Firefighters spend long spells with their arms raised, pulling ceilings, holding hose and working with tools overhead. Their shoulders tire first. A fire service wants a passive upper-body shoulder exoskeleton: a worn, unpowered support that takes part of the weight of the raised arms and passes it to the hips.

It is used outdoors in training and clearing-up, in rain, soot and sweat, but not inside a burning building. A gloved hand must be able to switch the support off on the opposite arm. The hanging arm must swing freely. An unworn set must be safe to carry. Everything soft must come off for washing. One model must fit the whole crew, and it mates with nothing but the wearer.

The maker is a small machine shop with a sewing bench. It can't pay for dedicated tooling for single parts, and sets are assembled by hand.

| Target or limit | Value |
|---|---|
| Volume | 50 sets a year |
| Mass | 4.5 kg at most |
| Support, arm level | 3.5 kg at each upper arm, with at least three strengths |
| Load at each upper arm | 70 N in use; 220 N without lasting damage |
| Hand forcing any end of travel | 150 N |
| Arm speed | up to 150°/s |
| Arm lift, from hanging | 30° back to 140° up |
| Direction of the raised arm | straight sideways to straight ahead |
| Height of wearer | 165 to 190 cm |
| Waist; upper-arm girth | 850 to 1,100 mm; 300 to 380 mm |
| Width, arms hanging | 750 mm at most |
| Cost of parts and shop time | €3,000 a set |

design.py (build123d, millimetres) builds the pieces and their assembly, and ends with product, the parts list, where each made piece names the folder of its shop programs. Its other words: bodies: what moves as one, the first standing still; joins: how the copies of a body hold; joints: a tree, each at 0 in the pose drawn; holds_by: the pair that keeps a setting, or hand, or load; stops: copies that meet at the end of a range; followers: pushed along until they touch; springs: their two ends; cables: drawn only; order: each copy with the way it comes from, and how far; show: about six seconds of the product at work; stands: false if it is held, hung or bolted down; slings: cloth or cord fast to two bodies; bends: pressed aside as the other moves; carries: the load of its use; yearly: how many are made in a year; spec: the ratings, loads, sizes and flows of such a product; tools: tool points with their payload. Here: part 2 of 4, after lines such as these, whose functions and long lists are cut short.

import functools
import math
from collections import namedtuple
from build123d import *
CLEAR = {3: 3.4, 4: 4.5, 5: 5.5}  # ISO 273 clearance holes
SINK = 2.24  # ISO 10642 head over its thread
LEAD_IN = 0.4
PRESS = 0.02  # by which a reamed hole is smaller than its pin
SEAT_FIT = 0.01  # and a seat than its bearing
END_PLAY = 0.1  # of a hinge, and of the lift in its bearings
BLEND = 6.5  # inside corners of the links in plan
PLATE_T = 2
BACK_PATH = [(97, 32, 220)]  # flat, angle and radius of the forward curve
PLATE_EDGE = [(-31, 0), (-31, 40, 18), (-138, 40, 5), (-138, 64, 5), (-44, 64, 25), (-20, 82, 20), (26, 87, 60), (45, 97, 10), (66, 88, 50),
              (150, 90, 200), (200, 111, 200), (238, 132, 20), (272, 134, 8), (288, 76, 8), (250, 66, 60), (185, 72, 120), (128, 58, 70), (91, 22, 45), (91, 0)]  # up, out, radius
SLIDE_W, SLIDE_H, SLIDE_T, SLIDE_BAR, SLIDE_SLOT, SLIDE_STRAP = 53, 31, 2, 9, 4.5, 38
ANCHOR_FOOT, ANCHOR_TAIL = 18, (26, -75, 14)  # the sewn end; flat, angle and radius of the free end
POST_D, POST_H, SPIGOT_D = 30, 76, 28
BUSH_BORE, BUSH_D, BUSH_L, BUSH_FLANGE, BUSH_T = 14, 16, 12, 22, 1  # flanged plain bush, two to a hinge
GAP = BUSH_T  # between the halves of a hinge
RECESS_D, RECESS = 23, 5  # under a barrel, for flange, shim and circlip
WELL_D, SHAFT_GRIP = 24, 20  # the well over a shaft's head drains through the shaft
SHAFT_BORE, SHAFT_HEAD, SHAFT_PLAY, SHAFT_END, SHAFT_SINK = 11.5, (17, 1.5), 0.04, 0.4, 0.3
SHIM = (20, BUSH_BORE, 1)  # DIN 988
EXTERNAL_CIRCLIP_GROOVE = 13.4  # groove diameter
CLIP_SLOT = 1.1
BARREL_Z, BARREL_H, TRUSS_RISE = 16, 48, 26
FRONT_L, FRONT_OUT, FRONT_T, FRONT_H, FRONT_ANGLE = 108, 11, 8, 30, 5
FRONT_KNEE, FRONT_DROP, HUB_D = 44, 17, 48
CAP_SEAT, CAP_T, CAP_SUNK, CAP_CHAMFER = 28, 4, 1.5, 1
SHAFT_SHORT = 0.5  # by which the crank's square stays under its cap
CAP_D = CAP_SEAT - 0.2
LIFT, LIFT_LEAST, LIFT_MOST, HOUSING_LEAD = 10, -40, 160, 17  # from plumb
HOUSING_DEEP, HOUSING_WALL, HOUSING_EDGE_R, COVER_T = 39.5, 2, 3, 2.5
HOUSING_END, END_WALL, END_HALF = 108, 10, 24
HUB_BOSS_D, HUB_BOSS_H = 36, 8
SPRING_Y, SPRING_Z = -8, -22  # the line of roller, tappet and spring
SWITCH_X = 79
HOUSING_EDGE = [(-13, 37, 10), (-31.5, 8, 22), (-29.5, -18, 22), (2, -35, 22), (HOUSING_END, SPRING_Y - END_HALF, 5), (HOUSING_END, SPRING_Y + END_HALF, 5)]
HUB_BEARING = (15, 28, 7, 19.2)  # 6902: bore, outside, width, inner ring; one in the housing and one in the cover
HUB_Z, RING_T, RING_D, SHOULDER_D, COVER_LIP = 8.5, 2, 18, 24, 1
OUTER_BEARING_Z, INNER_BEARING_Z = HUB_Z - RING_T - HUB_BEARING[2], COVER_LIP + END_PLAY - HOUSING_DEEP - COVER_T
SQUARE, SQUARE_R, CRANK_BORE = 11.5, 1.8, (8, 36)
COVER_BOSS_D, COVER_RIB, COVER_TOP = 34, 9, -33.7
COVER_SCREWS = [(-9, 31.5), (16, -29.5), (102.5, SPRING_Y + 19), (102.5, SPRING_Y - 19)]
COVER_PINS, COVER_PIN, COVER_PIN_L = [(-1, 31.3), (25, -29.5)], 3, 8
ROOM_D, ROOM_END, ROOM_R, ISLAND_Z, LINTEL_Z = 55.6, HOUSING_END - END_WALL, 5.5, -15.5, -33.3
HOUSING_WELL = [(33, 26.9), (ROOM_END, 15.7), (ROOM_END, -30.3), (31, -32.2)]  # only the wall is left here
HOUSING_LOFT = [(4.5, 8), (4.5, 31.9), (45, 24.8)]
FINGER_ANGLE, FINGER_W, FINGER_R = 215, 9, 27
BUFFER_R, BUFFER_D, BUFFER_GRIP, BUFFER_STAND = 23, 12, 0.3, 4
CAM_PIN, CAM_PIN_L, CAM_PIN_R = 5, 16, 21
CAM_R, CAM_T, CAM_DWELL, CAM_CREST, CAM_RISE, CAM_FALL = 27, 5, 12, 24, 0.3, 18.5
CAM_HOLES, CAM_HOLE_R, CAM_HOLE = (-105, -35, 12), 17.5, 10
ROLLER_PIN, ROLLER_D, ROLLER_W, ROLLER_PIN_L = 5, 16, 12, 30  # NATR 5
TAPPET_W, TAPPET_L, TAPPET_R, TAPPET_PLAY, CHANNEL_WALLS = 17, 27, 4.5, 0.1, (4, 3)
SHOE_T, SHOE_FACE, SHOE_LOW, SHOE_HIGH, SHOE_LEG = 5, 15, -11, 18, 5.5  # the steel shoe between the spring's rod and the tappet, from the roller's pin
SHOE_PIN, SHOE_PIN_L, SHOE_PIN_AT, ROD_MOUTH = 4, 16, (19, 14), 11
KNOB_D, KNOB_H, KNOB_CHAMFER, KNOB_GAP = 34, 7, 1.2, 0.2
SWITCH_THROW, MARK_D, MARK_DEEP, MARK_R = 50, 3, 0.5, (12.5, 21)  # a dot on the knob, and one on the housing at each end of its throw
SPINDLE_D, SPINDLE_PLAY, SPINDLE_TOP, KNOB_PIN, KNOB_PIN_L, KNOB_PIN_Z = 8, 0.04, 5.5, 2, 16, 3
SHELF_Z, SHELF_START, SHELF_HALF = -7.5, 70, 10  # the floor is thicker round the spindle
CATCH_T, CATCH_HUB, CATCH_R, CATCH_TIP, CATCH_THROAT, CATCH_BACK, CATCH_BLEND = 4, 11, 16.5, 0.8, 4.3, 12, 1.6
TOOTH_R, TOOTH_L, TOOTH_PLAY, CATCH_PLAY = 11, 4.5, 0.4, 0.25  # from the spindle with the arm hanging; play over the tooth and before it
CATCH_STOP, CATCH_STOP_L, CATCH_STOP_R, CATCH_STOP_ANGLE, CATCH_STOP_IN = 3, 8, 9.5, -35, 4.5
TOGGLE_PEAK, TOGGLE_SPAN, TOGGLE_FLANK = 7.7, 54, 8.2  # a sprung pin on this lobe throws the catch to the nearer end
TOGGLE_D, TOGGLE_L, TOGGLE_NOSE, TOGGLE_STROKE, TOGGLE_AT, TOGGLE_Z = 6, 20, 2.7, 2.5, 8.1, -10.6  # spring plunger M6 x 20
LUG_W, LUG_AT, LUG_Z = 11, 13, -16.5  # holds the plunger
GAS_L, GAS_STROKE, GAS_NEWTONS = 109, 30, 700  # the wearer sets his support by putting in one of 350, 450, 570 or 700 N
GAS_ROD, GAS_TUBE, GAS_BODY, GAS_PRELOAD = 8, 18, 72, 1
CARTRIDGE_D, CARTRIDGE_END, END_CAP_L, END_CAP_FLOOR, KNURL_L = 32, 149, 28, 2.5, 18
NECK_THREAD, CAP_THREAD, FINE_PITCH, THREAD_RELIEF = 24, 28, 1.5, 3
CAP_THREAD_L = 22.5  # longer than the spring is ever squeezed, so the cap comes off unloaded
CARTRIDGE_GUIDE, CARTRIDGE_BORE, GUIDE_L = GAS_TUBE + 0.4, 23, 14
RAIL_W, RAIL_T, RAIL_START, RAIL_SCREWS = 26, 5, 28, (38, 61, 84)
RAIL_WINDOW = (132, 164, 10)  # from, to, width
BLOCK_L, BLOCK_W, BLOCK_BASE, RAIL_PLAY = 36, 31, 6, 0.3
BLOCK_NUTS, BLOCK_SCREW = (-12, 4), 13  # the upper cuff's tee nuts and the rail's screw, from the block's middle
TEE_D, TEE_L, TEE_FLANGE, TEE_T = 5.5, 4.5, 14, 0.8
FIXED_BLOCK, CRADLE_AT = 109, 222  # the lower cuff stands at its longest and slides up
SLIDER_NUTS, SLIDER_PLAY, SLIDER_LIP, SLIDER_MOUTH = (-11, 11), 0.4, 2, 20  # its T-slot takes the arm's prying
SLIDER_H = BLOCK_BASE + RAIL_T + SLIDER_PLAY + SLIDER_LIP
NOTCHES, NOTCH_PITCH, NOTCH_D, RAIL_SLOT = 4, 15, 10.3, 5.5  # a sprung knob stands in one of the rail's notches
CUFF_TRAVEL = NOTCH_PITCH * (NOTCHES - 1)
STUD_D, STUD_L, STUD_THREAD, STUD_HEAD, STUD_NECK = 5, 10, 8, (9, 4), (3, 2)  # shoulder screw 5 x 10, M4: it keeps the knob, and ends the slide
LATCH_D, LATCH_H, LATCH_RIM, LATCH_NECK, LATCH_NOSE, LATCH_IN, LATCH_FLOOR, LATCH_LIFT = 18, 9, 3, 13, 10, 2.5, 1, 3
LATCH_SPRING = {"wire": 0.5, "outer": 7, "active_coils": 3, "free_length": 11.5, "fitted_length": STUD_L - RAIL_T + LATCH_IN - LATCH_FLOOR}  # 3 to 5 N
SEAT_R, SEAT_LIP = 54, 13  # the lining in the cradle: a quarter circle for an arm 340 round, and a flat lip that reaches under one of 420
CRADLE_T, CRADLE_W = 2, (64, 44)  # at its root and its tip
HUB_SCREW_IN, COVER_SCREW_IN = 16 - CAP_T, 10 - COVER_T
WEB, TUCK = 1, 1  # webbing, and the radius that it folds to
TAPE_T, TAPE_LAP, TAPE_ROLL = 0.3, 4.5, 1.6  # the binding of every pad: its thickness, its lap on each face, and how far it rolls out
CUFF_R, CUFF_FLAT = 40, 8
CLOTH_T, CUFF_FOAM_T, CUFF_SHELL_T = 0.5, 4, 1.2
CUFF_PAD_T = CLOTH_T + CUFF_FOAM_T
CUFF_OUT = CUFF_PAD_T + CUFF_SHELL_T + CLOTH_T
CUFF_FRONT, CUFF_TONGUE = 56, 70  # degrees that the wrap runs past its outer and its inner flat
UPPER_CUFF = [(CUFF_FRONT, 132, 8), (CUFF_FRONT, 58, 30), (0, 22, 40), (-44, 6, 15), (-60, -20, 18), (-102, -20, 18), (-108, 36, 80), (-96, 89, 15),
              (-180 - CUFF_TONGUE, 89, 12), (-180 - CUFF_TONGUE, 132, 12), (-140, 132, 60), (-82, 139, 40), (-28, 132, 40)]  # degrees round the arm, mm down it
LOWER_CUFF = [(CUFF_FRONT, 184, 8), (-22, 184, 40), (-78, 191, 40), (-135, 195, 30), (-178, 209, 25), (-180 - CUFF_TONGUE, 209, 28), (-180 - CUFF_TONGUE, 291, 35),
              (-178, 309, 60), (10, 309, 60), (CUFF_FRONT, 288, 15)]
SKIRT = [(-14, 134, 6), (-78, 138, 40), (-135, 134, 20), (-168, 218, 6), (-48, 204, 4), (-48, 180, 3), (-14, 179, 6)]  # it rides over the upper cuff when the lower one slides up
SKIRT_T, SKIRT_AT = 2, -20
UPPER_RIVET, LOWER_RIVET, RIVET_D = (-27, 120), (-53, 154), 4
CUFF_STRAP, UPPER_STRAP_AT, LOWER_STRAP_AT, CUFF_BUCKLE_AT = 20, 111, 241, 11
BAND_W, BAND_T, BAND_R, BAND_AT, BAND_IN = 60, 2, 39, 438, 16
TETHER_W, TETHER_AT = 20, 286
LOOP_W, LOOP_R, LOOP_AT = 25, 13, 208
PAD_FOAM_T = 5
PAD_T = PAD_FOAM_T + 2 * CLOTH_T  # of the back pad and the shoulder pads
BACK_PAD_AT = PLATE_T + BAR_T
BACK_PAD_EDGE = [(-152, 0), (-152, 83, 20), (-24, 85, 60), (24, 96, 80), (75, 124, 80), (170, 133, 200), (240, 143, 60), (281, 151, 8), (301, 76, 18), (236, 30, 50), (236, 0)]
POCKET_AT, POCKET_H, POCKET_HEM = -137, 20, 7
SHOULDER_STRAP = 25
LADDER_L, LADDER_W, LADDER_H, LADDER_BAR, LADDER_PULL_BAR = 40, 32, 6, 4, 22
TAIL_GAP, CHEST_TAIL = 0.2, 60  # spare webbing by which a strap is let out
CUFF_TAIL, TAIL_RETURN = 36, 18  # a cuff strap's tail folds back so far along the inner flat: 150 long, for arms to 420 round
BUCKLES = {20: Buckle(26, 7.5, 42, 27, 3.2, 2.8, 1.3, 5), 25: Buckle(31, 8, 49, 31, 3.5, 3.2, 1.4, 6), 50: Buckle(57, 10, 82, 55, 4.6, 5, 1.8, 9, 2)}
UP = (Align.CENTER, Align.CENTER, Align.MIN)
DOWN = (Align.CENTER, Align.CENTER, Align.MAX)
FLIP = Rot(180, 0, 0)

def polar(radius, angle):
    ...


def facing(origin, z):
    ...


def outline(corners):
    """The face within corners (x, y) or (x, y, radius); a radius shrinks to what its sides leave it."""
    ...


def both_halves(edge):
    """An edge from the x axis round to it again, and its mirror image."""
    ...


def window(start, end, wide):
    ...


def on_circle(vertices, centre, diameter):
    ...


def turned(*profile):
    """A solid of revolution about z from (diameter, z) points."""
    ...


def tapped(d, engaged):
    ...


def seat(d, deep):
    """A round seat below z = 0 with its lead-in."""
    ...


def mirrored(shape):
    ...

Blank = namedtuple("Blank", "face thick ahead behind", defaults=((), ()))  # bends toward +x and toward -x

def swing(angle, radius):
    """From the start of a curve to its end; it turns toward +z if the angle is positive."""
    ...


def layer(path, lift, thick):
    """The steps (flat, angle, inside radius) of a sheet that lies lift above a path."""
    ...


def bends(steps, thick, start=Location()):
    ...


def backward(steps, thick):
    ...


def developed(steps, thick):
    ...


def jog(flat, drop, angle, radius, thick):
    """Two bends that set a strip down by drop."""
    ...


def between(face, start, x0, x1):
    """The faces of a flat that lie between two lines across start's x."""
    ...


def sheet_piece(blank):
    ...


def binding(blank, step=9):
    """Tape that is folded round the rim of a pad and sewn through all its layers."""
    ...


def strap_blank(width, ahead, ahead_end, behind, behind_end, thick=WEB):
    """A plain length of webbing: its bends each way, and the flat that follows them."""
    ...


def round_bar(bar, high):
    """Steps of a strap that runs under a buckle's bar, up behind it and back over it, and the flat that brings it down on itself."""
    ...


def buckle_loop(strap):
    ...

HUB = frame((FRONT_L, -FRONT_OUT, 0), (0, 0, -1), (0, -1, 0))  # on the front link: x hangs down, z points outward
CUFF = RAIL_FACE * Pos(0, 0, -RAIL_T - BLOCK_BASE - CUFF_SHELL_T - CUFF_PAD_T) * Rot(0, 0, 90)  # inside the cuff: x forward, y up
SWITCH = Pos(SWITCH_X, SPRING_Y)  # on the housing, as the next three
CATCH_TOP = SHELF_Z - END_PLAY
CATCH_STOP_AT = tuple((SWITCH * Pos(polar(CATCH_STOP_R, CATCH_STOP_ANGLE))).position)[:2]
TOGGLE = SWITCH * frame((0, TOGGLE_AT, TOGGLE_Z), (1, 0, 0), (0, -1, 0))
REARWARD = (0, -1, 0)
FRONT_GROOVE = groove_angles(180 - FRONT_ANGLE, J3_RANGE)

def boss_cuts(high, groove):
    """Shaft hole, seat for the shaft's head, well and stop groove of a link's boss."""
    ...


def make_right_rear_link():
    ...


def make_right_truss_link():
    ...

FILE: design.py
def front_side():
    with BuildSketch() as side:
        knee = FRONT_KNEE + 14
        add(outline([(-POST_D, 0), (knee, 0, 20), (FRONT_L, -FRONT_DROP), (FRONT_L, FRONT_H - FRONT_DROP), (knee, FRONT_H, 20), (-POST_D, FRONT_H)]))
        with Locations((FRONT_L, 0)):
            Circle(HUB_D / 2)
        fillet(on_circle(side.vertices(), (FRONT_L, 0), HUB_D), BLEND)
    return side.sketch


def front_plan():
    inner, end = -FRONT_OUT - HUB_Z, FRONT_L + HUB_D / 2 + 1
    slope = math.degrees(math.atan2(inner - FRONT_T / 2, FRONT_KNEE))
    root, knee = polar(FRONT_T / 2, slope + 90), FRONT_T / 2 * math.tan(math.radians(-slope / 2))
    with BuildSketch() as plan:
        Circle(POST_D / 2)
        add(outline([(-root.X, -root.Y), (FRONT_KNEE - knee, inner - FRONT_T, 20 + FRONT_T), (end, inner - FRONT_T), (end, inner), (FRONT_KNEE + knee, inner, 20), (root.X, root.Y)]))
        fillet(on_circle(plan.vertices(), (0, 0), POST_D), BLEND)
    return plan.sketch


def front_square():  # takes the crank's
    with BuildSketch() as square:
        RectangleRounded(SQUARE, SQUARE, SQUARE_R - 0.2, rotation=HOUSING_LEAD)
    return HUB * Pos(0, 0, HUB_Z) * square.sketch


@functools.cache
def make_right_front_link():
    with BuildPart() as link:
        extrude(Pos(0, 0, -HUB_D / 2 - 1) * front_plan(), HUB_D / 2 + 1 + FRONT_H, dir=(0, 0, 1))
        extrude(Plane.XZ * front_side(), 2 * POST_D, both=True, mode=Mode.INTERSECT)
        add(boss_cuts(FRONT_H, FRONT_GROOVE), mode=Mode.SUBTRACT)
        extrude(front_square(), FRONT_T, dir=REARWARD, mode=Mode.SUBTRACT)
        add(HUB * Pos(0, 0, HUB_Z + FRONT_T) * seat(CAP_SEAT, CAP_SUNK), mode=Mode.SUBTRACT)
    return link.part


def make_left_rear_link():
    return mirrored(make_right_rear_link())


def make_left_truss_link():
    return mirrored(make_right_truss_link())


def make_left_front_link():
    return mirrored(make_right_front_link())


SHAFT_D, GRIP_D = BUSH_BORE - SHAFT_PLAY, BUSH_BORE + PRESS
CLIP_Z = RECESS - BUSH_T - END_PLAY - SHIM[2]  # the groove's upper wall


def shaft_groove(top):
    return [(EXTERNAL_CIRCLIP_GROOVE, top - CLIP_SLOT), (EXTERNAL_CIRCLIP_GROOVE, top)]


def shaft_profile(high):
    """The outside of a hinge's shaft, from the foot of its barrel; the groove under its head is the grinding wheel's relief."""
    boss, head = high + GAP, high + GAP + SHAFT_GRIP
    return [(SHAFT_D - 0.6, SHAFT_END), (SHAFT_D, SHAFT_END + 0.3), (SHAFT_D, CLIP_Z - CLIP_SLOT), *shaft_groove(CLIP_Z), (SHAFT_D, CLIP_Z),
            (SHAFT_D, boss), (GRIP_D, boss + 1), (GRIP_D, head - CLIP_SLOT), *shaft_groove(head), (SHAFT_HEAD[0], head), (SHAFT_HEAD[0], head + SHAFT_HEAD[1])]


def hinge_shaft(high):  # hardened and ground
    profile = shaft_profile(high)
    with BuildPart() as shaft:
        add(turned((SHAFT_BORE, SHAFT_END + SHAFT_SINK), (SHAFT_BORE + 2 * SHAFT_SINK, SHAFT_END), *profile, (SHAFT_BORE, profile[-1][1])))
    return shaft.part


def sleeve(outside, bore, length):
    with BuildPart() as piece:
        with BuildSketch():
            Circle(outside / 2)
            Circle(bore / 2, mode=Mode.SUBTRACT)
        extrude(amount=length)
    return piece.part


def make_long_shaft():
    return hinge_shaft(POST_H)


def make_short_shaft():
    return hinge_shaft(BARREL_H)


# ---------------------------------------------------------------- arm unit

RAIL_HOLES = [tuple(polar(x, -HOUSING_LEAD))[:2] for x in RAIL_SCREWS]  # on the cover
RING_BORE = HUB_BEARING[0] + 0.1
CAM_TOP = SPRING_Z + CAM_T / 2
FINGER_ENDS = FINGER_ANGLE - LIFT_MOST, FINGER_ANGLE - LIFT_LEAST  # in the housing
BUFFERS = [Rot(0, 0, angle) * Pos(math.sqrt(BUFFER_R ** 2 - ((FINGER_W + BUFFER_D) / 2) ** 2), side * (FINGER_W + BUFFER_D) / 2) for angle, side in zip(FINGER_ENDS, (-1, 1))]
ROLLER_X = math.sqrt((CAM_R + ROLLER_D / 2) ** 2 - SPRING_Y ** 2)  # with the arm hanging
CHANNEL_W, CHANNEL_END = TAPPET_W + 2 * TAPPET_PLAY, ROLLER_X + TAPPET_L + 2
SWITCH_MARKS = [tuple((SWITCH * Pos(polar(MARK_R[1], 90 + side * SWITCH_THROW / 2))).position)[:2] for side in (-1, 1)]
GAS_FOOT = CARTRIDGE_END - END_CAP_FLOOR
ROD_SEAT = GAS_FOOT - GAS_L + GAS_PRELOAD - ROLLER_X + CAM_FALL  # from the roller's pin


def roller_x(lift):
    """Where the cam puts the roller along the housing."""
    def eased(start, end):
        return (1 - math.cos(math.pi * min(max((lift - start) / (end - start), 0), 1))) / 2

    return ROLLER_X + CAM_RISE * eased(CAM_DWELL, CAM_CREST) - (CAM_RISE + CAM_FALL) * eased(CAM_CREST, LIFT_MOST)


def housing_outline():
    return outline(HOUSING_EDGE)


def pocket_outline(corners):
    return outline([corner if len(corner) > 2 else (*corner, ROOM_R) for corner in corners])


def housing_room():
    """Where the finger and the tappet run, down to the wall; the buffers sit in what is left between them."""
    faces = [[*[(place * Pos(x, side * (BUFFER_D / 2 - BUFFER_STAND))).position for x in (-BUFFER_R, 0)], place.position * 2] for place, side in zip(BUFFERS, (1, -1))]
    nose, end = roller_x(LIFT_MOST) - CHANNEL_W / 2, SHELF_START
    with BuildSketch() as room:
        Circle(ROOM_D / 2)
        add(outline([(p.X, p.Y) for p in (*faces[0], Vector(ROOM_D, 0), *faces[1][::-1])]), mode=Mode.SUBTRACT)
        Circle(HUB_BEARING[1] / 2 + 1)
        with Locations([place.position for place in BUFFERS]):
            Circle((BUFFER_D - BUFFER_GRIP) / 2)
        add(Pos(0, SPRING_Y) * outline([(nose, -CHANNEL_W / 2, CHANNEL_W / 2), (end, -CHANNEL_W / 2, TAPPET_R), (end, CHANNEL_W / 2, TAPPET_R), (nose, CHANNEL_W / 2, CHANNEL_W / 2)]))
    return room.sketch


CHANNEL_SIDES = [SPRING_Y + side * (CHANNEL_W / 2 + wall) for side, wall in zip((-1, 1), CHANNEL_WALLS)]


def well_edge(x):
    """Where the well's front wall lies at x."""
    (x0, y0), (x1, y1) = HOUSING_WELL[:2]
    return x, y0 + (y1 - y0) * (x - x0) / (x1 - x0), TAPPET_R


LUG_SIDES = [SWITCH_X + side * LUG_W / 2 for side in (-1, 1)]


def housing_well():
    """Round the channel's walls and the plunger's lug, down to the shelf."""
    lug = [well_edge(LUG_SIDES[0]), *[(x, SPRING_Y + LUG_AT, 1) for x in LUG_SIDES], well_edge(LUG_SIDES[1])]
    return pocket_outline([HOUSING_WELL[0], *lug, *HOUSING_WELL[1:], (HOUSING_WELL[-1][0], CHANNEL_SIDES[0]), *[(CHANNEL_END, y, 1) for y in CHANNEL_SIDES], (HOUSING_WELL[0][0], CHANNEL_SIDES[1])])


def housing_bays():
    """Where the well goes on down to the wall, beside the shelf."""
    rear, front, shelf = *CHANNEL_SIDES, SPRING_Y + SHELF_HALF
    return [pocket_outline(corners) for corners in ([HOUSING_WELL[0], well_edge(LUG_SIDES[0]), (LUG_SIDES[0], front), (HOUSING_WELL[0][0], front)],
                                                    [well_edge(LUG_SIDES[1]), HOUSING_WELL[1], (ROOM_END, shelf), (LUG_SIDES[1], shelf)],
                                                    [*HOUSING_WELL[2:], (HOUSING_WELL[-1][0], rear), (ROOM_END, rear, 4.2)])]


def over_lug():
    x0, x1 = LUG_SIDES[0] - 2 * ROOM_R, LUG_SIDES[1] + 2 * ROOM_R
    return pocket_outline([well_edge(x0), well_edge(x1), (x1, 0), (SHELF_START, 0), (x0, CHANNEL_SIDES[1] + ROOM_R)])


def housing_loft():
    """Where the cam and the spring's rod pass over the buffers and the channel's end."""
    with BuildSketch() as loft:
        Circle(ROOM_D / 2)
        add(pocket_outline([*HOUSING_LOFT, (HOUSING_LOFT[-1][0], CHANNEL_SIDES[1]), (HOUSING_LOFT[0][0], CHANNEL_SIDES[1])]))
        add(pocket_outline([(x, SPRING_Y + side * CHANNEL_W / 2) for x, side in ((10, -1), (SWITCH_X, -1), (SWITCH_X, 1), (10, 1))]))
    return loft.sketch


def housing_lintel():
    """Where the cover's rib passes over the channel's walls."""
    return pocket_outline([(10, -25), (SWITCH_X, -25), (SWITCH_X, 10), (10, 10)])


@functools.cache
def make_right_housing():
    with BuildPart() as housing:
        extrude(housing_outline(), HOUSING_DEEP, dir=(0, 0, -1))
        fillet(housing.faces().sort_by(Axis.Z)[-1].edges(), HOUSING_EDGE_R)
        Cylinder(HUB_BOSS_D / 2, HUB_BOSS_H, align=UP)
        for pocket, floor in ((housing_room(), -HOUSING_WALL), (housing_well(), SHELF_Z), *[(bay, -HOUSING_WALL) for bay in housing_bays()],
                              (over_lug(), LUG_Z), (housing_loft(), ISLAND_Z), (housing_lintel(), LINTEL_Z)):
            extrude(Pos(0, 0, floor) * pocket, HOUSING_DEEP, dir=(0, 0, -1), mode=Mode.SUBTRACT)
        Hole(SHOULDER_D / 2)
        add(Pos(0, 0, -HOUSING_WALL) * FLIP * seat(HUB_BEARING[1] - SEAT_FIT, HUB_Z - RING_T + HOUSING_WALL), mode=Mode.SUBTRACT)
        add(SWITCH * Pos(0, 0, SHELF_Z) * FLIP * seat(SPINDLE_D, -SHELF_Z), mode=Mode.SUBTRACT)
        with Locations((*CATCH_STOP_AT, SHELF_Z)):
            Cylinder((CATCH_STOP - PRESS) / 2, CATCH_STOP_IN, align=UP, mode=Mode.SUBTRACT)
        with Locations(SWITCH_MARKS):
            Cylinder(MARK_D / 2, MARK_DEEP, align=DOWN, mode=Mode.SUBTRACT)
        with Locations([Pos(*p, -HOUSING_DEEP) * FLIP for p in COVER_SCREWS]):
            add(tapped(3, COVER_SCREW_IN), mode=Mode.SUBTRACT)
        with Locations([(*p, -HOUSING_DEEP) for p in COVER_PINS]):
            Cylinder((COVER_PIN - PRESS) / 2, COVER_PIN_L - 1, align=UP, mode=Mode.SUBTRACT)
        with Locations(facing((HOUSING_END, SPRING_Y, SPRING_Z), (1, 0, 0))):  # M24 x 1.5 for the cartridge
            Cylinder(NECK_THREAD / 2, END_WALL + 1, align=DOWN, mode=Mode.SUBTRACT)
        with Locations(TOGGLE):  # M6 for the spring plunger
            Cylinder(TOGGLE_D / 2, 2 * TOGGLE_L, align=DOWN, mode=Mode.SUBTRACT)
    return housing.part


def cover_rib():
    with BuildSketch() as rib:
        Circle(COVER_BOSS_D / 2)
        SlotCenterPoint(Vector(RAIL_HOLES[-1]) / 2, RAIL_HOLES[-1], COVER_RIB)
        fillet(on_circle(rib.vertices(), (0, 0), COVER_BOSS_D), 4.5)
    return rib.sketch


COVER_FACE = -HOUSING_DEEP - COVER_T


@functools.cache
def make_right_housing_cover():  # it carries the inner bearing and the rail, and its rib closes the tappet's channel
    with BuildPart() as cover:
        extrude(Pos(0, 0, COVER_FACE) * housing_outline(), COVER_T, dir=(0, 0, 1))
        extrude(Pos(0, 0, COVER_TOP) * cover_rib(), COVER_TOP + HOUSING_DEEP, dir=(0, 0, -1))
        add(Pos(0, 0, COVER_TOP) * seat(HUB_BEARING[1] - SEAT_FIT, COVER_TOP - COVER_FACE - COVER_LIP), mode=Mode.SUBTRACT)
        for d, places in ((SHOULDER_D, [(0, 0)]), (4, RAIL_HOLES), (COVER_PIN + PRESS, COVER_PINS)):
            with Locations([(*p, COVER_FACE) for p in places]):
                Hole(d / 2)
        with Locations([Pos(*p, COVER_FACE) * FLIP for p in COVER_SCREWS]):
            CounterSinkHole(CLEAR[3] / 2, SINK * 3 / 2, counter_sink_angle=90)
    return cover.part


SQUARE_END = HUB_Z + FRONT_T - CAP_SUNK - SHAFT_SHORT
FINGER_TOP = -HOUSING_WALL - 0.5
CRANK_SHAFT = [(RING_D, FINGER_TOP), (RING_D, OUTER_BEARING_Z), (HUB_BEARING[0], OUTER_BEARING_Z), (HUB_BEARING[0], HUB_Z - SHAFT_SHORT)]
TAIL_D = HUB_BEARING[0] + SEAT_FIT
CRANK_TAIL = [(TAIL_D - 2 * LEAD_IN, INNER_BEARING_Z), (TAIL_D, INNER_BEARING_Z + LEAD_IN), (TAIL_D, CAM_TOP)]
CAM_PIN_AT = tuple(polar(CAM_PIN_R, FINGER_ANGLE))[:2]


def crank_finger():
    with BuildSketch() as finger:
        Circle(RING_D / 2)
        add(Rot(0, 0, FINGER_ANGLE) * outline([(0, -FINGER_W / 2), (FINGER_R - 0.5, -FINGER_W / 2, 3), (FINGER_R - 0.5, FINGER_W / 2, 3), (0, FINGER_W / 2)]))
        fillet(on_circle(finger.vertices(), (0, 0), RING_D), 3.2)
    return finger.sketch


def crank_square():
    with BuildSketch() as square:
        RectangleRounded(SQUARE - 0.04, SQUARE - 0.04, SQUARE_R)
    return square.sketch


@functools.cache
def make_right_crank():
    with BuildPart() as crank:
        extrude(Pos(0, 0, FINGER_TOP) * crank_finger(), FINGER_TOP - CAM_TOP, dir=(0, 0, -1))
        add(turned((0, INNER_BEARING_Z), *CRANK_TAIL, (RING_D, CAM_TOP), *CRANK_SHAFT[1:], (0, CRANK_SHAFT[-1][1])))
        extrude(Pos(0, 0, CRANK_SHAFT[-1][1]) * crank_square(), SQUARE_END - CRANK_SHAFT[-1][1])
        add(Pos(0, 0, SQUARE_END) * tapped(5, HUB_SCREW_IN), mode=Mode.SUBTRACT)
        with Locations((0, 0, INNER_BEARING_Z)):
            Cylinder(CRANK_BORE[0] / 2, CRANK_BORE[1], align=UP, mode=Mode.SUBTRACT)
        with Locations((*CAM_PIN_AT, CAM_TOP)):
            Hole((CAM_PIN - PRESS) / 2)
    return crank.part


def cam_point(lift):
    """Where the roller touches the cam."""
    before, centre, beyond = (Vector(roller_x(a), SPRING_Y).rotate(Axis.Z, a) for a in (lift - 0.01, lift, lift + 0.01))
    return centre + (beyond - before).normalized().rotate(Axis.Z, 90) * (ROLLER_D / 2)


def cam_edge():
    """The rim is round from the pin to the foot of the crest."""
    flank = [cam_point(lift) for lift in range(CAM_DWELL, LIFT_MOST + 1, 2)]
    heel, lobe = flank[-1].length, CAM_R - CAM_PIN_R
    back = FINGER_ANGLE - math.degrees(math.acos((heel - lobe) / CAM_PIN_R))
    corners = polar(heel, back), polar(CAM_PIN_R, FINGER_ANGLE) + polar(lobe, back), polar(CAM_R, FINGER_ANGLE)
    with BuildSketch() as edge:
        with BuildLine():
            Spline(*flank, tangents=[p.normalized().rotate(Axis.Z, 90) for p in (flank[0], flank[-1])])
            RadiusArc(flank[-1], corners[0], -heel)
            Line(*corners[:2])
            RadiusArc(*corners[1:], -lobe)
            RadiusArc(corners[2], flank[0], -CAM_R)
        make_face()
    return edge.sketch


CAM_BORE, CAM_PIN_HOLE = TAIL_D + 0.03, CAM_PIN + 0.1
CAM_HOLES_AT = [tuple(polar(CAM_HOLE_R, angle))[:2] for angle in CAM_HOLES]


def make_cam():  # case-hardened; turned over for the left side
    with BuildPart() as cam:
        extrude(cam_edge(), CAM_T / 2, both=True)
        for d, places in ((CAM_BORE, [(0, 0)]), (CAM_PIN_HOLE, [CAM_PIN_AT]), (CAM_HOLE, CAM_HOLES_AT)):
            with Locations(places):
                Hole(d / 2)
    return cam.part


TAPPET_TOP, TAPPET_LOW = -HOUSING_WALL - TAPPET_PLAY - SPRING_Z, COVER_TOP + TAPPET_PLAY - SPRING_Z  # from the spring's line
FORK_W, FORK_DEEP = ROLLER_W + 0.2, ROLLER_D / 2 + 1
ROLLER_PIN_HOLE, SHOE_PIN_HOLE, SHOE_EYE, SHOE_SLOT = ROLLER_PIN - 0.05, SHOE_PIN - 0.05, SHOE_PIN + 0.05, SHOE_T + 0.1
MOUTH_FLOOR = ROD_SEAT - 0.5  # the rod stands on the shoe alone
SHOE_PIN_PLACE = facing((SHOE_PIN_AT[0], 0, SHOE_PIN_AT[1]), (0, 1, 0))


def tappet_plan():
    return outline([(-ROLLER_D / 2, -TAPPET_W / 2, ROLLER_D / 2), (TAPPET_L, -TAPPET_W / 2, TAPPET_R), (TAPPET_L, TAPPET_W / 2, TAPPET_R), (-ROLLER_D / 2, TAPPET_W / 2, ROLLER_D / 2)])


def make_tappet():
    with BuildPart() as tappet:
        extrude(Pos(0, 0, TAPPET_LOW) * tappet_plan(), TAPPET_TOP - TAPPET_LOW, dir=(0, 0, 1))
        Box(2 * FORK_DEEP, TAPPET_W, FORK_W, mode=Mode.SUBTRACT)
        Hole(ROLLER_PIN_HOLE / 2)
        add(facing((TAPPET_L, 0, 0), (1, 0, 0)) * seat(ROD_MOUTH, TAPPET_L - MOUTH_FLOOR), mode=Mode.SUBTRACT)
        with Locations((SHOE_FACE, 0)):
            Box(TAPPET_L, SHOE_SLOT, 3 * TAPPET_TOP, align=(Align.MIN, Align.CENTER, Align.CENTER), mode=Mode.SUBTRACT)
        with Locations(SHOE_PIN_PLACE):
            Hole(SHOE_PIN_HOLE / 2)
    return tappet.part


SPINDLE_AT = SWITCH_X - ROLLER_X  # from the roller's pin, with the arm hanging
TOOTH_START, TOOTH_END = SPINDLE_AT - TOOTH_R, SPINDLE_AT - TOOTH_R + TOOTH_L
TOOTH_ROOT, TOOTH_TOP = CATCH_TOP - CATCH_T - TOOTH_PLAY - SPRING_Z, CATCH_TOP - TOOTH_PLAY - SPRING_Z


def shoe_side(leg_top):
    """The foot that the rod pushes on, and the leg that reaches back along the rod."""
    return outline([(SHOE_FACE, SHOE_LOW, 1), (SHOE_FACE + 3, SHOE_LOW, 1), (ROD_SEAT, -SHOE_LEG, 1), (ROD_SEAT, SHOE_LEG, CATCH_BLEND), (TOOTH_END, SHOE_LEG), *leg_top,
                    (ROD_SEAT, TOOTH_ROOT, 3.2), (ROD_SEAT, SHOE_HIGH, 3.5), (SHOE_FACE, SHOE_HIGH, 3.5)])


def tooth_plan():
    """Its face is round about the spindle, and its back leads the hook aside."""
    with BuildSketch() as tooth:
        add(outline([(TOOTH_START - 1, -SHOE_T / 2), (TOOTH_END, -SHOE_T / 2, 2), (TOOTH_END, SHOE_T / 2, 2), (TOOTH_START - 1, SHOE_T / 2)]))
        with Locations((SPINDLE_AT, 0)):
            Circle(TOOTH_R, mode=Mode.INTERSECT)
    return tooth.sketch


def make_rod_shoe():  # its tooth is case-hardened
    with BuildPart() as shoe:
        extrude(Plane.XZ * shoe_side([(TOOTH_END, TOOTH_ROOT)]), SHOE_T / 2, both=True)
        extrude(Pos(0, 0, TOOTH_ROOT) * tooth_plan(), TOOTH_TOP - TOOTH_ROOT, dir=(0, 0, 1))
        with Locations(SHOE_PIN_PLACE):
            Hole(SHOE_EYE / 2)
    return shoe.part


@functools.cache
def catch_plan():
    """At OFF: the hook with its ramp, the toggle's lobe, and a finger; the stop pin stands between finger and hook."""
    reach, edge, peak = CATCH_STOP_R + 2, CATCH_STOP / 2, 90 - SWITCH_THROW / 2
    heel = [(*tuple(Vector(x, -edge).rotate(Axis.Z, CATCH_STOP_ANGLE - SWITCH_THROW))[:2], r) for x, r in ((reach, 1), (0, 0))]
    feet = [polar(CATCH_HUB / 2, peak + side * TOGGLE_SPAN / 2) for side in (-1, 1)]
    with BuildSketch() as throat:
        Circle(TOOTH_R + CATCH_PLAY)
        with Locations((0, -CATCH_THROAT)):
            Rectangle(2 * CATCH_R, 2 * CATCH_R, align=(Align.CENTER, Align.MIN), mode=Mode.INTERSECT)
        fillet(throat.vertices().group_by(Axis.Y)[0], CATCH_BLEND)
    with BuildSketch() as plan:
        add(outline([(0, CATCH_TIP), (-TOOTH_R - 1, CATCH_TIP), (-CATCH_R, -3, 3), (-CATCH_BACK, -CATCH_BACK, 6), *heel]))
        add(throat.sketch, mode=Mode.SUBTRACT)
        Circle(CATCH_HUB / 2)
        add(Rot(0, 0, CATCH_STOP_ANGLE) * outline([(0, edge), (reach, edge, 1), (reach, edge + CATCH_STOP, 1), (0, edge + CATCH_STOP)]))
        fillet(on_circle(plan.vertices(), (0, 0), CATCH_HUB), CATCH_BLEND)
        with BuildLine():
            Polyline(feet[1], (0, 0), feet[0])
            RadiusArc(feet[0], polar(TOGGLE_PEAK, peak), -TOGGLE_FLANK)
            RadiusArc(polar(TOGGLE_PEAK, peak), feet[1], -TOGGLE_FLANK)
        make_face()
    return plan.sketch


SPINDLE = [(SPINDLE_D - SPINDLE_PLAY - 2 * LEAD_IN, SPINDLE_TOP), (SPINDLE_D - SPINDLE_PLAY, SPINDLE_TOP - LEAD_IN), (SPINDLE_D - SPINDLE_PLAY, CATCH_TOP)]
KNOB_ANGLE = 90 - SWITCH_THROW / 2  # of the cross pin and the knob's dot, on the catch
KNOB_PIN_PLACE = facing((0, 0, KNOB_PIN_Z), (1, 0, 0))


@functools.cache
def make_right_spring_catch():  # its hook is case-hardened and its spindle greased; under the spring's load it can't be turned by hand
    with BuildPart() as catch:
        extrude(Pos(0, 0, CATCH_TOP) * catch_plan(), CATCH_T, dir=(0, 0, -1))
        add(turned((0, SPINDLE_TOP), *SPINDLE, (0, CATCH_TOP)))
        fillet(catch.faces().filter_by(Plane.XY).sort_by(Axis.Z)[-2].inner_wires()[0].edges(), 0.5)
        with Locations(Rot(0, 0, KNOB_ANGLE) * KNOB_PIN_PLACE):
            Hole(KNOB_PIN / 2)
    return catch.part


def make_left_spring_catch():
    return mirrored(make_right_spring_catch())


def toggle_pressed():
    """How far the lobe's flank holds the plunger's pin in, at either end of the throw."""
    peak, foot = polar(TOGGLE_PEAK, -SWITCH_THROW / 2), polar(CATCH_HUB / 2, (TOGGLE_SPAN - SWITCH_THROW) / 2)
    centre = (peak + foot) / 2 + (foot - peak).normalized().rotate(Axis.Z, 90) * math.sqrt(TOGGLE_FLANK ** 2 - (foot - peak).length ** 2 / 4)
    return centre.X + math.sqrt((TOGGLE_FLANK + TOGGLE_NOSE / 2) ** 2 - centre.Y ** 2) - TOGGLE_NOSE / 2 - TOGGLE_AT + TOGGLE_STROKE


KNOB_TOP, KNOB_BORE_END = KNOB_GAP + KNOB_H, SPINDLE_TOP + 0.2
KNOB_PROFILE = [(KNOB_D - 2 * KNOB_CHAMFER, KNOB_TOP), (KNOB_D, KNOB_TOP - KNOB_CHAMFER), (KNOB_D, KNOB_GAP)]


def make_switch_knob():  # its rim is knurled
    with BuildPart() as knob:
        add(turned((0, KNOB_TOP), *KNOB_PROFILE, (0, KNOB_GAP)))
        add(Pos(0, 0, KNOB_GAP) * FLIP * seat(SPINDLE_D, KNOB_BORE_END - KNOB_GAP), mode=Mode.SUBTRACT)
        with Locations(KNOB_PIN_PLACE):
            Hole(KNOB_PIN / 2)
        with Locations((MARK_R[0], 0, KNOB_TOP)):
            Cylinder(MARK_D / 2, MARK_DEEP, align=DOWN, mode=Mode.SUBTRACT)
    return knob.part


def make_left_housing():
    return mirrored(make_right_housing())


def make_left_housing_cover():
    return mirrored(make_right_housing_cover())


def make_left_crank():
    return mirrored(make_right_crank())


HUB_SLEEVE_L = CAM_TOP - CAM_T - INNER_BEARING_Z - HUB_BEARING[2]


def make_hub_ring():
    return sleeve(RING_D, RING_BORE, RING_T)


def make_hub_sleeve():  # between the cam and the inner bearing
    return sleeve(RING_D, RING_BORE, HUB_SLEEVE_L)


def make_hub_cap():
    with BuildPart() as cap:
        Cylinder(CAP_D / 2, CAP_T, align=UP)
        chamfer(cap.edges().sort_by(Axis.Z)[-1], CAP_CHAMFER)
        with Locations((0, 0, CAP_T)):
            CounterSinkHole(CLEAR[5] / 2, SINK * 5 / 2, counter_sink_angle=90)
    return cap.part


# The cartridge, its cap and the spring are measured down the housing from the lift axis
CAP_MOUTH = CARTRIDGE_END - END_CAP_L
CARTRIDGE_TIP = CAP_MOUTH + CAP_THREAD_L
THREAD_ROOT = 1.5 * FINE_PITCH  # off the diameter, in a relief
NECK_PROFILE = [(NECK_THREAD - 2, ROOM_END), (NECK_THREAD, ROOM_END + 1), (NECK_THREAD, HOUSING_END - THREAD_RELIEF), (NECK_THREAD - THREAD_ROOT, HOUSING_END - THREAD_RELIEF),
                (NECK_THREAD - THREAD_ROOT, HOUSING_END), (CARTRIDGE_D, HOUSING_END)]
NOSE_PROFILE = [(CAP_THREAD - 2, CARTRIDGE_TIP), (CAP_THREAD, CARTRIDGE_TIP - 1), (CAP_THREAD, CAP_MOUTH + THREAD_RELIEF), (CAP_THREAD - THREAD_ROOT, CAP_MOUTH + THREAD_RELIEF),
                (CAP_THREAD - THREAD_ROOT, CAP_MOUTH), (CARTRIDGE_D - 1, CAP_MOUTH), (CARTRIDGE_D, CAP_MOUTH - 0.5)]
CARTRIDGE_INSIDE = [(CARTRIDGE_BORE, CARTRIDGE_TIP), (CARTRIDGE_BORE, ROOM_END + GUIDE_L + 4), (CARTRIDGE_GUIDE, ROOM_END + GUIDE_L), (CARTRIDGE_GUIDE, ROOM_END)]


def make_spring_cartridge():  # set in the housing with threadlocker
    with BuildPart() as cartridge:
        add(turned(*NECK_PROFILE, *NOSE_PROFILE[::-1], *CARTRIDGE_INSIDE))
    return cartridge.part


END_CAP_PROFILE = [(CARTRIDGE_D - 1, CAP_MOUTH), (CARTRIDGE_D, CAP_MOUTH + 0.5), (CARTRIDGE_D, CARTRIDGE_END - 1.5), (CARTRIDGE_D - 3, CARTRIDGE_END)]


def make_end_cap():  # knurled, on a greased thread; it is unscrewed by hand to change the spring or to take it out
    with BuildPart() as cap:
        add(turned((CAP_THREAD, CAP_MOUTH), *END_CAP_PROFILE, (0, CARTRIDGE_END), (0, GAS_FOOT), (CAP_THREAD, GAS_FOOT)))
    return cap.part


def make_stop_buffer():
    with BuildPart() as buffer:
        Cylinder(BUFFER_D / 2, -ISLAND_Z - HOUSING_WALL, align=UP)
    return buffer.part

def cuff_rail_blank():
    end = CRADLE_AT + BLOCK_L / 2 + 3
    with BuildSketch() as flat:
        with Locations(((RAIL_START + end) / 2, 0)):
            RectangleRounded(end - RAIL_START, RAIL_W, 5)
        with Locations([(x, 0) for x in RAIL_SCREWS]):
            Circle(CLEAR[4] / 2, mode=Mode.SUBTRACT)
        with Locations((CRADLE_AT - CUFF_TRAVEL / 2, 0)):
            Rectangle(CUFF_TRAVEL, RAIL_SLOT, mode=Mode.SUBTRACT)
            with GridLocations(NOTCH_PITCH, 0, NOTCHES, 1):
                Circle(NOTCH_D / 2, mode=Mode.SUBTRACT)
        add(window(*RAIL_WINDOW), mode=Mode.SUBTRACT)
    return Blank(flat.face(), RAIL_T)


def make_cuff_rail():
    with BuildPart() as rail:
        extrude(cuff_rail_blank().face, RAIL_T, dir=(0, 0, 1))
        with Locations(Pos(FIXED_BLOCK + BLOCK_SCREW, 0) * FLIP):
            CounterSinkHole(CLEAR[4] / 2, SINK * 4 / 2, counter_sink_angle=90)
    return rail.part


TEE_HOLE = TEE_D + 0.3


def block_plan():
    with BuildSketch() as plan:
        RectangleRounded(BLOCK_L, BLOCK_W, 3)
    return plan.sketch


def make_cuff_block():
    with BuildPart() as block:
        extrude(block_plan(), BLOCK_BASE + RAIL_T - 0.5)
        with Locations((0, 0, BLOCK_BASE)):
            Box(BLOCK_L, RAIL_W + RAIL_PLAY, RAIL_T, align=UP, mode=Mode.SUBTRACT)
        with Locations([(x, 0, BLOCK_BASE) for x in BLOCK_NUTS]):
            CounterSinkHole(TEE_HOLE / 2, SINK * 4 / 2, counter_sink_angle=90)
        with Locations((BLOCK_SCREW, 0)):
            Hole(4 / 2)
    return block.part


def make_cuff_slider():
    with BuildPart() as slider:
        extrude(block_plan(), SLIDER_H)
        with Locations((0, 0, BLOCK_BASE)):
            Box(BLOCK_L, RAIL_W + SLIDER_PLAY, RAIL_T + SLIDER_PLAY, align=UP, mode=Mode.SUBTRACT)
            Box(BLOCK_L, SLIDER_MOUTH, SLIDER_H, align=UP, mode=Mode.SUBTRACT)
        with Locations([(x, 0, BLOCK_BASE) for x in SLIDER_NUTS]):
            CounterSinkHole(TEE_HOLE / 2, SINK * 4 / 2, counter_sink_angle=90)
        Hole(4 / 2)
    return slider.part


# The latch knob stands on the rail's outer face; its upper step meets the screw's head when the nose is clear of the rail
LATCH_OUTSIDE = [(LATCH_NOSE - 2 * LEAD_IN, -LATCH_IN), (LATCH_NOSE, LEAD_IN - LATCH_IN), (LATCH_NOSE, 0), (LATCH_NECK, 0), (LATCH_NECK, LATCH_H - LATCH_RIM),
                 (LATCH_D - 1, LATCH_H - LATCH_RIM), (LATCH_D, LATCH_H - LATCH_RIM + 0.5), (LATCH_D, LATCH_H - 1), (LATCH_D - 2, LATCH_H)]
LATCH_BORES = [(STUD_HEAD[0] + 0.2, STUD_L - RAIL_T - LATCH_LIFT), (LATCH_SPRING["outer"] + 0.4, LATCH_FLOOR - LATCH_IN), (STUD_D + 0.2, -LATCH_IN)]  # diameter, floor


def make_cuff_latch():
    with BuildPart() as latch:
        add(turned((0, -LATCH_IN), *LATCH_OUTSIDE, (0, LATCH_H)))
        for d, floor in LATCH_BORES:
            with Locations((0, 0, floor)):
                Cylinder(d / 2, LATCH_H - floor, align=UP, mode=Mode.SUBTRACT)
    return latch.part


def make_latch_spring():
    return sleeve(LATCH_SPRING["outer"], LATCH_SPRING["outer"] - 2 * LATCH_SPRING["wire"], LATCH_SPRING["fitted_length"])


# ---------------------------------------------------------------- cuffs

CUFF_AHEAD = [(CUFF_FLAT, 3 - CUFF_FRONT, CUFF_R)]
CUFF_BEHIND = [(CUFF_FLAT, -180, CUFF_R), (2 * CUFF_FLAT, 3 - CUFF_TONGUE, CUFF_R)]
SKIN = CUFF_PAD_T + CUFF_SHELL_T  # where the cover lies
OUTER_R = CUFF_R + CUFF_OUT

# The lower cuff follows its cradle to the lip's end; from there on it is soft, and the strap draws it in or lets it out
CRADLE_R = SEAT_R + CRADLE_T
CORNER_R = 2 * CUFF_R - CRADLE_R - SEAT_LIP
LOWER_BEHIND = [(CUFF_FLAT, -90, CRADLE_R), (SEAT_LIP, -90, CORNER_R), (2 * CUFF_FLAT + CRADLE_R - CORNER_R, *CUFF_BEHIND[1][1:])]
HUMP, HUMP_R = SLIDER_H, 2  # the lower cover's pocket over the rail and its slider


def hump_side(radius):
    """Angle and length of the pocket's side, which runs down to a wrap of that radius."""
    corner, foot = Vector(radius + SKIN + HUMP - HUMP_R, BLOCK_W / 2 - CUFF_FLAT), radius + SKIN - HUMP_R
    return math.degrees(math.atan2(corner.Y, corner.X) + math.acos(foot / corner.length)), math.sqrt(corner.length ** 2 - foot ** 2)


HUMP_ANGLE, HUMP_SIDE = hump_side(CUFF_R)


def round_cuff(angle, down, lift, radius=CUFF_R):
    """A frame on the cuff, so far round the arm and down it."""
    return CUFF * Pos(math.copysign(CUFF_FLAT, angle), -down) * Rot(0, 0, 180 * (angle < 0)) * swing(-abs(angle), radius) * Pos(0, 0, lift)


def round_back(path, lift, thick):
    """The length of a layer round the back of the arm, from the outer flat to the inner one."""
    return developed(layer(path[:-1], lift, thick), thick) + path[-1][0] - 3 * CUFF_FLAT


def cuff_blank(edge, lift, thick, rivet=None, rivet_hole=0, openings=(), hump=False, path=CUFF_BEHIND):
    """One layer of a cuff, with the hole for its rivet and the openings at its block."""
    ahead, behind = layer(CUFF_AHEAD, lift, thick), layer(path, lift, thick)
    radius, extra, mouth = CUFF_R + lift + thick / 2, [0, 0], [0, 0]
    for k, (steps, wrap) in enumerate([(ahead, CUFF_R), (behind, path[0][2])] * hump):
        angle, side = hump_side(wrap)
        plain = developed(steps, thick)
        steps[:1] = [(BLOCK_W / 2, -angle, HUMP_R), (side, steps[0][1] + angle, steps[0][2])]
        extra[k], mouth[k] = developed(steps, thick) - plain, developed(steps[:1], thick) + side - 2

    def spot(angle, down):
        back = min(max(-angle, 0), 180)
        run = CUFF_FLAT * (3 if abs(angle) > 180 else 1) + round_back(path, lift, thick) * back / 180 + math.radians(abs(angle) - back) * radius
        return math.copysign(run + extra[angle < 0] * min(abs(angle) / HUMP_ANGLE, 1), angle), -down

    face = outline([(*spot(angle, down), r * (radius / CUFF_R if hump else 1)) for angle, down, r in edge])
    with BuildSketch() as flat:
        add(face)
        if hump:  # the pocket's two mouths end short of the binding
            add(between(face - Face(face.outer_wire().offset_2d(-TAPE_LAP - 0.5)), Location(), -mouth[1], mouth[0]), mode=Mode.SUBTRACT)
        if rivet:
            with Locations(spot(*rivet)):
                Circle(rivet_hole / 2, mode=Mode.SUBTRACT)
        for down, wide, long in openings:
            with Locations((0, -down)):
                if wide == long:
                    Circle(wide / 2, mode=Mode.SUBTRACT)
                else:
                    RectangleRounded(wide, long, 2, mode=Mode.SUBTRACT)
    return Blank(flat.face(), thick, bends(ahead, thick), backward(behind, thick))


def lower_layer(lift, thick, edge=LOWER_CUFF, **more):
    return cuff_blank(edge, lift, thick, path=LOWER_BEHIND, **more)


def block_holes(block, d, nuts=BLOCK_NUTS):
    return [(block + x, d, d) for x in nuts]


def upper_cuff_lining_blank():
    return cuff_blank(UPPER_CUFF, 0, CLOTH_T)


def upper_cuff_foam_blank():
    return cuff_blank(UPPER_CUFF, CLOTH_T, CUFF_FOAM_T, UPPER_RIVET, 11)


def upper_cuff_stiffener_blank():
    return cuff_blank(UPPER_CUFF, CUFF_PAD_T, CUFF_SHELL_T, UPPER_RIVET, RIVET_D + 0.3, block_holes(FIXED_BLOCK, TEE_D))


def upper_cuff_cover_blank():
    return cuff_blank(UPPER_CUFF, SKIN, CLOTH_T, UPPER_RIVET, RIVET_D + 0.3, [(FIXED_BLOCK + 5, BLOCK_W + 2, BLOCK_L + 11)])


def lower_cuff_lining_blank():
    return lower_layer(-CRADLE_T, CLOTH_T)


def lower_cuff_foam_blank():
    return lower_layer(CLOTH_T - CRADLE_T, CUFF_FOAM_T)


def lower_cuff_stiffener_blank():
    return lower_layer(CUFF_PAD_T - CRADLE_T, CUFF_SHELL_T, openings=[*block_holes(CRADLE_AT, TEE_D, SLIDER_NUTS), *block_holes(CRADLE_AT, CLEAR[4], [0])])


CRADLE_LIFT = SKIN - CRADLE_T
CRADLE_STEPS = layer(LOWER_BEHIND[:1], CRADLE_LIFT, CRADLE_T)


def cradle_outline(more=0):
    (root, tip), end = (w / 2 + more for w in CRADLE_W), -developed(CRADLE_STEPS, CRADLE_T) - SEAT_LIP - more
    return outline([(CUFF_FLAT + 5 * more, -root, 4), (CUFF_FLAT + 5 * more, root, 4), (end, tip, 8), (end, -tip, 8)])


def cuff_cradle_blank():  # the arm lies on it when it is lifted
    with BuildSketch() as flat:
        add(cradle_outline())
        with Locations([(0, y) for y in SLIDER_NUTS]):
            Circle(TEE_HOLE / 2, mode=Mode.SUBTRACT)
        Circle(CLEAR[4] / 2, mode=Mode.SUBTRACT)  # for the tip of the latch's screw
    return Blank(flat.face(), CRADLE_T, (), backward(CRADLE_STEPS, CRADLE_T))


def lower_cuff_padding_blank():  # it begins on the inner side of the arm and ends in a fork round the cradle
    face = lower_layer(CRADLE_LIFT, CRADLE_T, [(0, LOWER_CUFF[0][1], 2), *LOWER_CUFF[1:-2], (0, LOWER_CUFF[-2][1], 2)]).face - Pos(0, -CRADLE_AT) * cradle_outline(1)
    ahead = layer([(LOWER_BEHIND[2][0] - CUFF_FLAT, -90, CORNER_R), (SEAT_LIP, -90, CRADLE_R)], CRADLE_LIFT, CRADLE_T)
    behind = layer([(CUFF_FLAT, *LOWER_BEHIND[2][1:])], CRADLE_LIFT, CRADLE_T)
    return Blank(Pos(developed(ahead, CRADLE_T) + CUFF_FLAT, 0) * face.face(), CRADLE_T, bends(ahead, CRADLE_T), backward(behind, CRADLE_T))


def lower_cuff_cover_blank():
    return lower_layer(SKIN, CLOTH_T, openings=block_holes(CRADLE_AT, SLIDER_MOUTH, [0]), hump=True)


SKIRT_LIFT = CUFF_OUT + TAPE_T


def cuff_skirt_blank():  # two plies, which the rivet holds together
    def spot(angle, down):
        return -angle / 180 * round_back(LOWER_BEHIND, SKIRT_LIFT, SKIRT_T) + math.radians(SKIRT_AT) * (CRADLE_R + SKIRT_LIFT + SKIRT_T / 2), down

    with BuildSketch() as flat:
        add(outline([(*spot(angle, down), r) for angle, down, r in SKIRT]))
        with Locations((math.radians(SKIRT_AT - LOWER_RIVET[0]) * (CRADLE_R + SKIRT_LIFT + SKIRT_T / 2), LOWER_RIVET[1])):
            Circle(RIVET_D / 2, mode=Mode.SUBTRACT)
    return Blank(flat.face(), SKIRT_T, bends(layer([(0, -90 - SKIRT_AT, CRADLE_R), LOWER_BEHIND[1]], SKIRT_LIFT, SKIRT_T), SKIRT_T))


@functools.cache
def make_right_upper_cuff_lining():
    return sheet_piece(upper_cuff_lining_blank())


def make_left_upper_cuff_lining():
    return mirrored(make_right_upper_cuff_lining())


@functools.cache
def make_right_upper_cuff_foam():
    return sheet_piece(upper_cuff_foam_blank())


def make_left_upper_cuff_foam():
    return mirrored(make_right_upper_cuff_foam())


@functools.cache
def make_right_upper_cuff_stiffener():
    return sheet_piece(upper_cuff_stiffener_blank())


def make_left_upper_cuff_stiffener():
    return mirrored(make_right_upper_cuff_stiffener())


@functools.cache
def make_right_upper_cuff_cover():
    return sheet_piece(upper_cuff_cover_blank())


def make_left_upper_cuff_cover():
    return mirrored(make_right_upper_cuff_cover())


@functools.cache
def make_right_lower_cuff_lining():
    return sheet_piece(lower_cuff_lining_blank())


def make_left_lower_cuff_lining():
    return mirrored(make_right_lower_cuff_lining())


@functools.cache
def make_right_lower_cuff_foam():
    return sheet_piece(lower_cuff_foam_blank())


def make_left_lower_cuff_foam():
    return mirrored(make_right_lower_cuff_foam())


@functools.cache
def make_right_lower_cuff_stiffener():
    return sheet_piece(lower_cuff_stiffener_blank())


def make_left_lower_cuff_stiffener():
    return mirrored(make_right_lower_cuff_stiffener())


def make_cuff_cradle():
    return sheet_piece(cuff_cradle_blank())


@functools.cache
def make_right_lower_cuff_padding():
    return sheet_piece(lower_cuff_padding_blank())


def make_left_lower_cuff_padding():
    return mirrored(make_right_lower_cuff_padding())


@functools.cache
def make_right_lower_cuff_cover():
    return sheet_piece(lower_cuff_cover_blank())


def make_left_lower_cuff_cover():
    return mirrored(make_right_lower_cuff_cover())


@functools.cache
def make_right_cuff_skirt():
    return sheet_piece(cuff_skirt_blank())


def make_left_cuff_skirt():
    return mirrored(make_right_cuff_skirt())


@functools.cache
def make_right_upper_cuff_binding():
    return binding(cuff_blank(UPPER_CUFF, 0, CUFF_OUT))


def make_left_upper_cuff_binding():
    return mirrored(make_right_upper_cuff_binding())


@functools.cache
def make_right_lower_cuff_binding():
    return binding(lower_layer(-CRADLE_T, CUFF_OUT + CRADLE_T), 5)


def make_left_lower_cuff_binding():
    return mirrored(make_right_lower_cuff_binding())


CUFF_BUCKLE = BUCKLES[CUFF_STRAP]
SOCKET_END = CUFF_BUCKLE.socket - CUFF_BUCKLE_AT  # the buckle's ends, from where it touches the cuff
PLUG_END = CUFF_BUCKLE.length - SOCKET_END


STRAP_CORNER, STRAP_BEND = PLUG_END + 5, 4
STRAP_TURN = 2 * math.degrees(math.atan2(STRAP_CORNER, OUTER_R))
STRAP_LEAD = STRAP_BEND * math.tan(math.radians(STRAP_TURN / 2))
STRAP_PATH = [(STRAP_CORNER - PLUG_END - STRAP_LEAD, -STRAP_TURN, STRAP_BEND), (STRAP_CORNER - STRAP_LEAD, STRAP_TURN - 90, OUTER_R)]
TAIL_OVER = 0.8 * CUFF_BUCKLE.h - WEB  # how far a tail lies over its strap's underside


def cuff_strap_blank():
    """The tail comes back over the adjuster's bar, follows the strap round the arm and folds in under itself."""
    under = WEB + 3 * TAIL_GAP
    out = [(flat + CUFF_BUCKLE.bar * (k == 0), -angle, radius + TAIL_OVER) for k, (flat, angle, radius) in enumerate(STRAP_PATH)]
    back = [(CUFF_TAIL, 180, (TAIL_OVER - under - WEB) / 2), (CUFF_TAIL, STRAP_TURN - 90, OUTER_R + under)]
    return strap_blank(CUFF_STRAP, STRAP_PATH, 2 * CUFF_FLAT, [*buckle_loop(CUFF_STRAP)[0][:2], *out, *back], TAIL_RETURN)


def buckle_tab_steps():
    turn = 90 - HUMP_ANGLE
    corner, lead = OUTER_R * math.tan(math.radians(turn / 2)), 2 * math.tan(math.radians(turn / 2))
    return (corner - SOCKET_END - lead, -turn, 2), corner - lead


def upper_buckle_tab_blank():
    bend, flat = buckle_tab_steps()
    return strap_blank(CUFF_STRAP, [bend, (flat, -22, OUTER_R)], 2, *buckle_loop(CUFF_STRAP))


def lower_buckle_tab_blank():
    bend, flat = buckle_tab_steps()
    return strap_blank(CUFF_STRAP, [bend], flat + 25, *buckle_loop(CUFF_STRAP))


def forearm_band_blank():
    steps = [(CUFF_FLAT, 180, BAND_R)]
    return strap_blank(BAND_W, steps, CUFF_FLAT - 0.5, steps, CUFF_FLAT - 0.5, BAND_T)


def inner_tether_blank():
    return strap_blank(TETHER_W, jog(25, BAND_IN + BAND_R + BAND_T - OUTER_R, 7, 10, WEB), 50, [], 0)


def outer_tether_blank():
    return strap_blank(TETHER_W, jog(25, BAND_IN - BAND_R - BAND_T + OUTER_R + HUMP, -20, 10, WEB), 45, [], 0)


def stowed_loop_blank():
    steps = [(HUMP_SIDE / 2 - 3, 180, LOOP_R)]
    return strap_blank(LOOP_W, steps, HUMP_SIDE / 2 - 3.2, steps, HUMP_SIDE / 2 - 3.2, 2 * WEB)


def make_cuff_strap():
    return sheet_piece(cuff_strap_blank())


def make_upper_buckle_tab():
    return sheet_piece(upper_buckle_tab_blank())


def make_lower_buckle_tab():
    return sheet_piece(lower_buckle_tab_blank())


def make_forearm_band():
    return sheet_piece(forearm_band_blank())


def make_inner_tether():
    return sheet_piece(inner_tether_blank())


def make_outer_tether():
    return sheet_piece(outer_tether_blank())


def make_stowed_loop():
    return sheet_piece(stowed_loop_blank())


# ---------------------------------------------------------------- harness

def back_layer(lift, thick):
    """A layer of the back pad, so far in front of the plate's rear face."""
    flat, angle, radius = BACK_PATH[0]
    shrink = (lift + thick / 2) / radius
    edge = [(high - shrink * min(max(high - flat, 0), math.radians(angle) * radius), *rest) for high, *rest in BACK_PAD_EDGE]
    return Blank(outline(both_halves(edge)), thick, bends(layer(BACK_PATH, lift, thick), thick))


def back_facing_blank():
    return back_layer(BACK_PAD_AT, CLOTH_T)


def back_foam_blank():
    return back_layer(BACK_PAD_AT + CLOTH_T, PAD_FOAM_T)


def back_lining_blank():
    return back_layer(BACK_PAD_AT + PAD_T - CLOTH_T, CLOTH_T)


LEG_X, LEG_W = (PLATE_EDGE[2][1] + PLATE_EDGE[3][1]) / 2, PLATE_EDGE[3][1] - PLATE_EDGE[2][1]


def leg_pocket_blank():
    steps = jog(LEG_W / 2, BACK_PAD_AT, -45, TUCK, WEB)
    return strap_blank(POCKET_H, steps, POCKET_HEM, steps, POCKET_HEM)


def slide_anchor_blank():
    """One end is sewn to the pad. The free end goes out through the plate's slot, round the slide's bar and back, and lies along the horn."""
    leg = WEB + TAIL_GAP / 2  # from the slot's middle to a leg's outer face
    loop = [(SLIDE_BAR / 2, -180, SLIDE_T / 2), (SLIDE_BAR / 2 - leg - TUCK, 90, TUCK)]
    tail = [*loop, (PLATE_T + WEB - 2 * TUCK, 90, TUCK), ANCHOR_TAIL]
    return strap_blank(SLIDE_STRAP, tail, 2, [*loop, (BACK_PAD_AT - WEB - 2 * TUCK, -90, TUCK)], ANCHOR_FOOT)


def hanger_tab_blank():
    return strap_blank(SHOULDER_STRAP, [(2, -5, BACK_PATH[0][2] - BACK_PAD_AT)], 2, *round_bar(LADDER_BAR, LADDER_H - 2))


def in_flat(place, point):
    return Vector(tuple((place.inverse() * point).position)[:2])
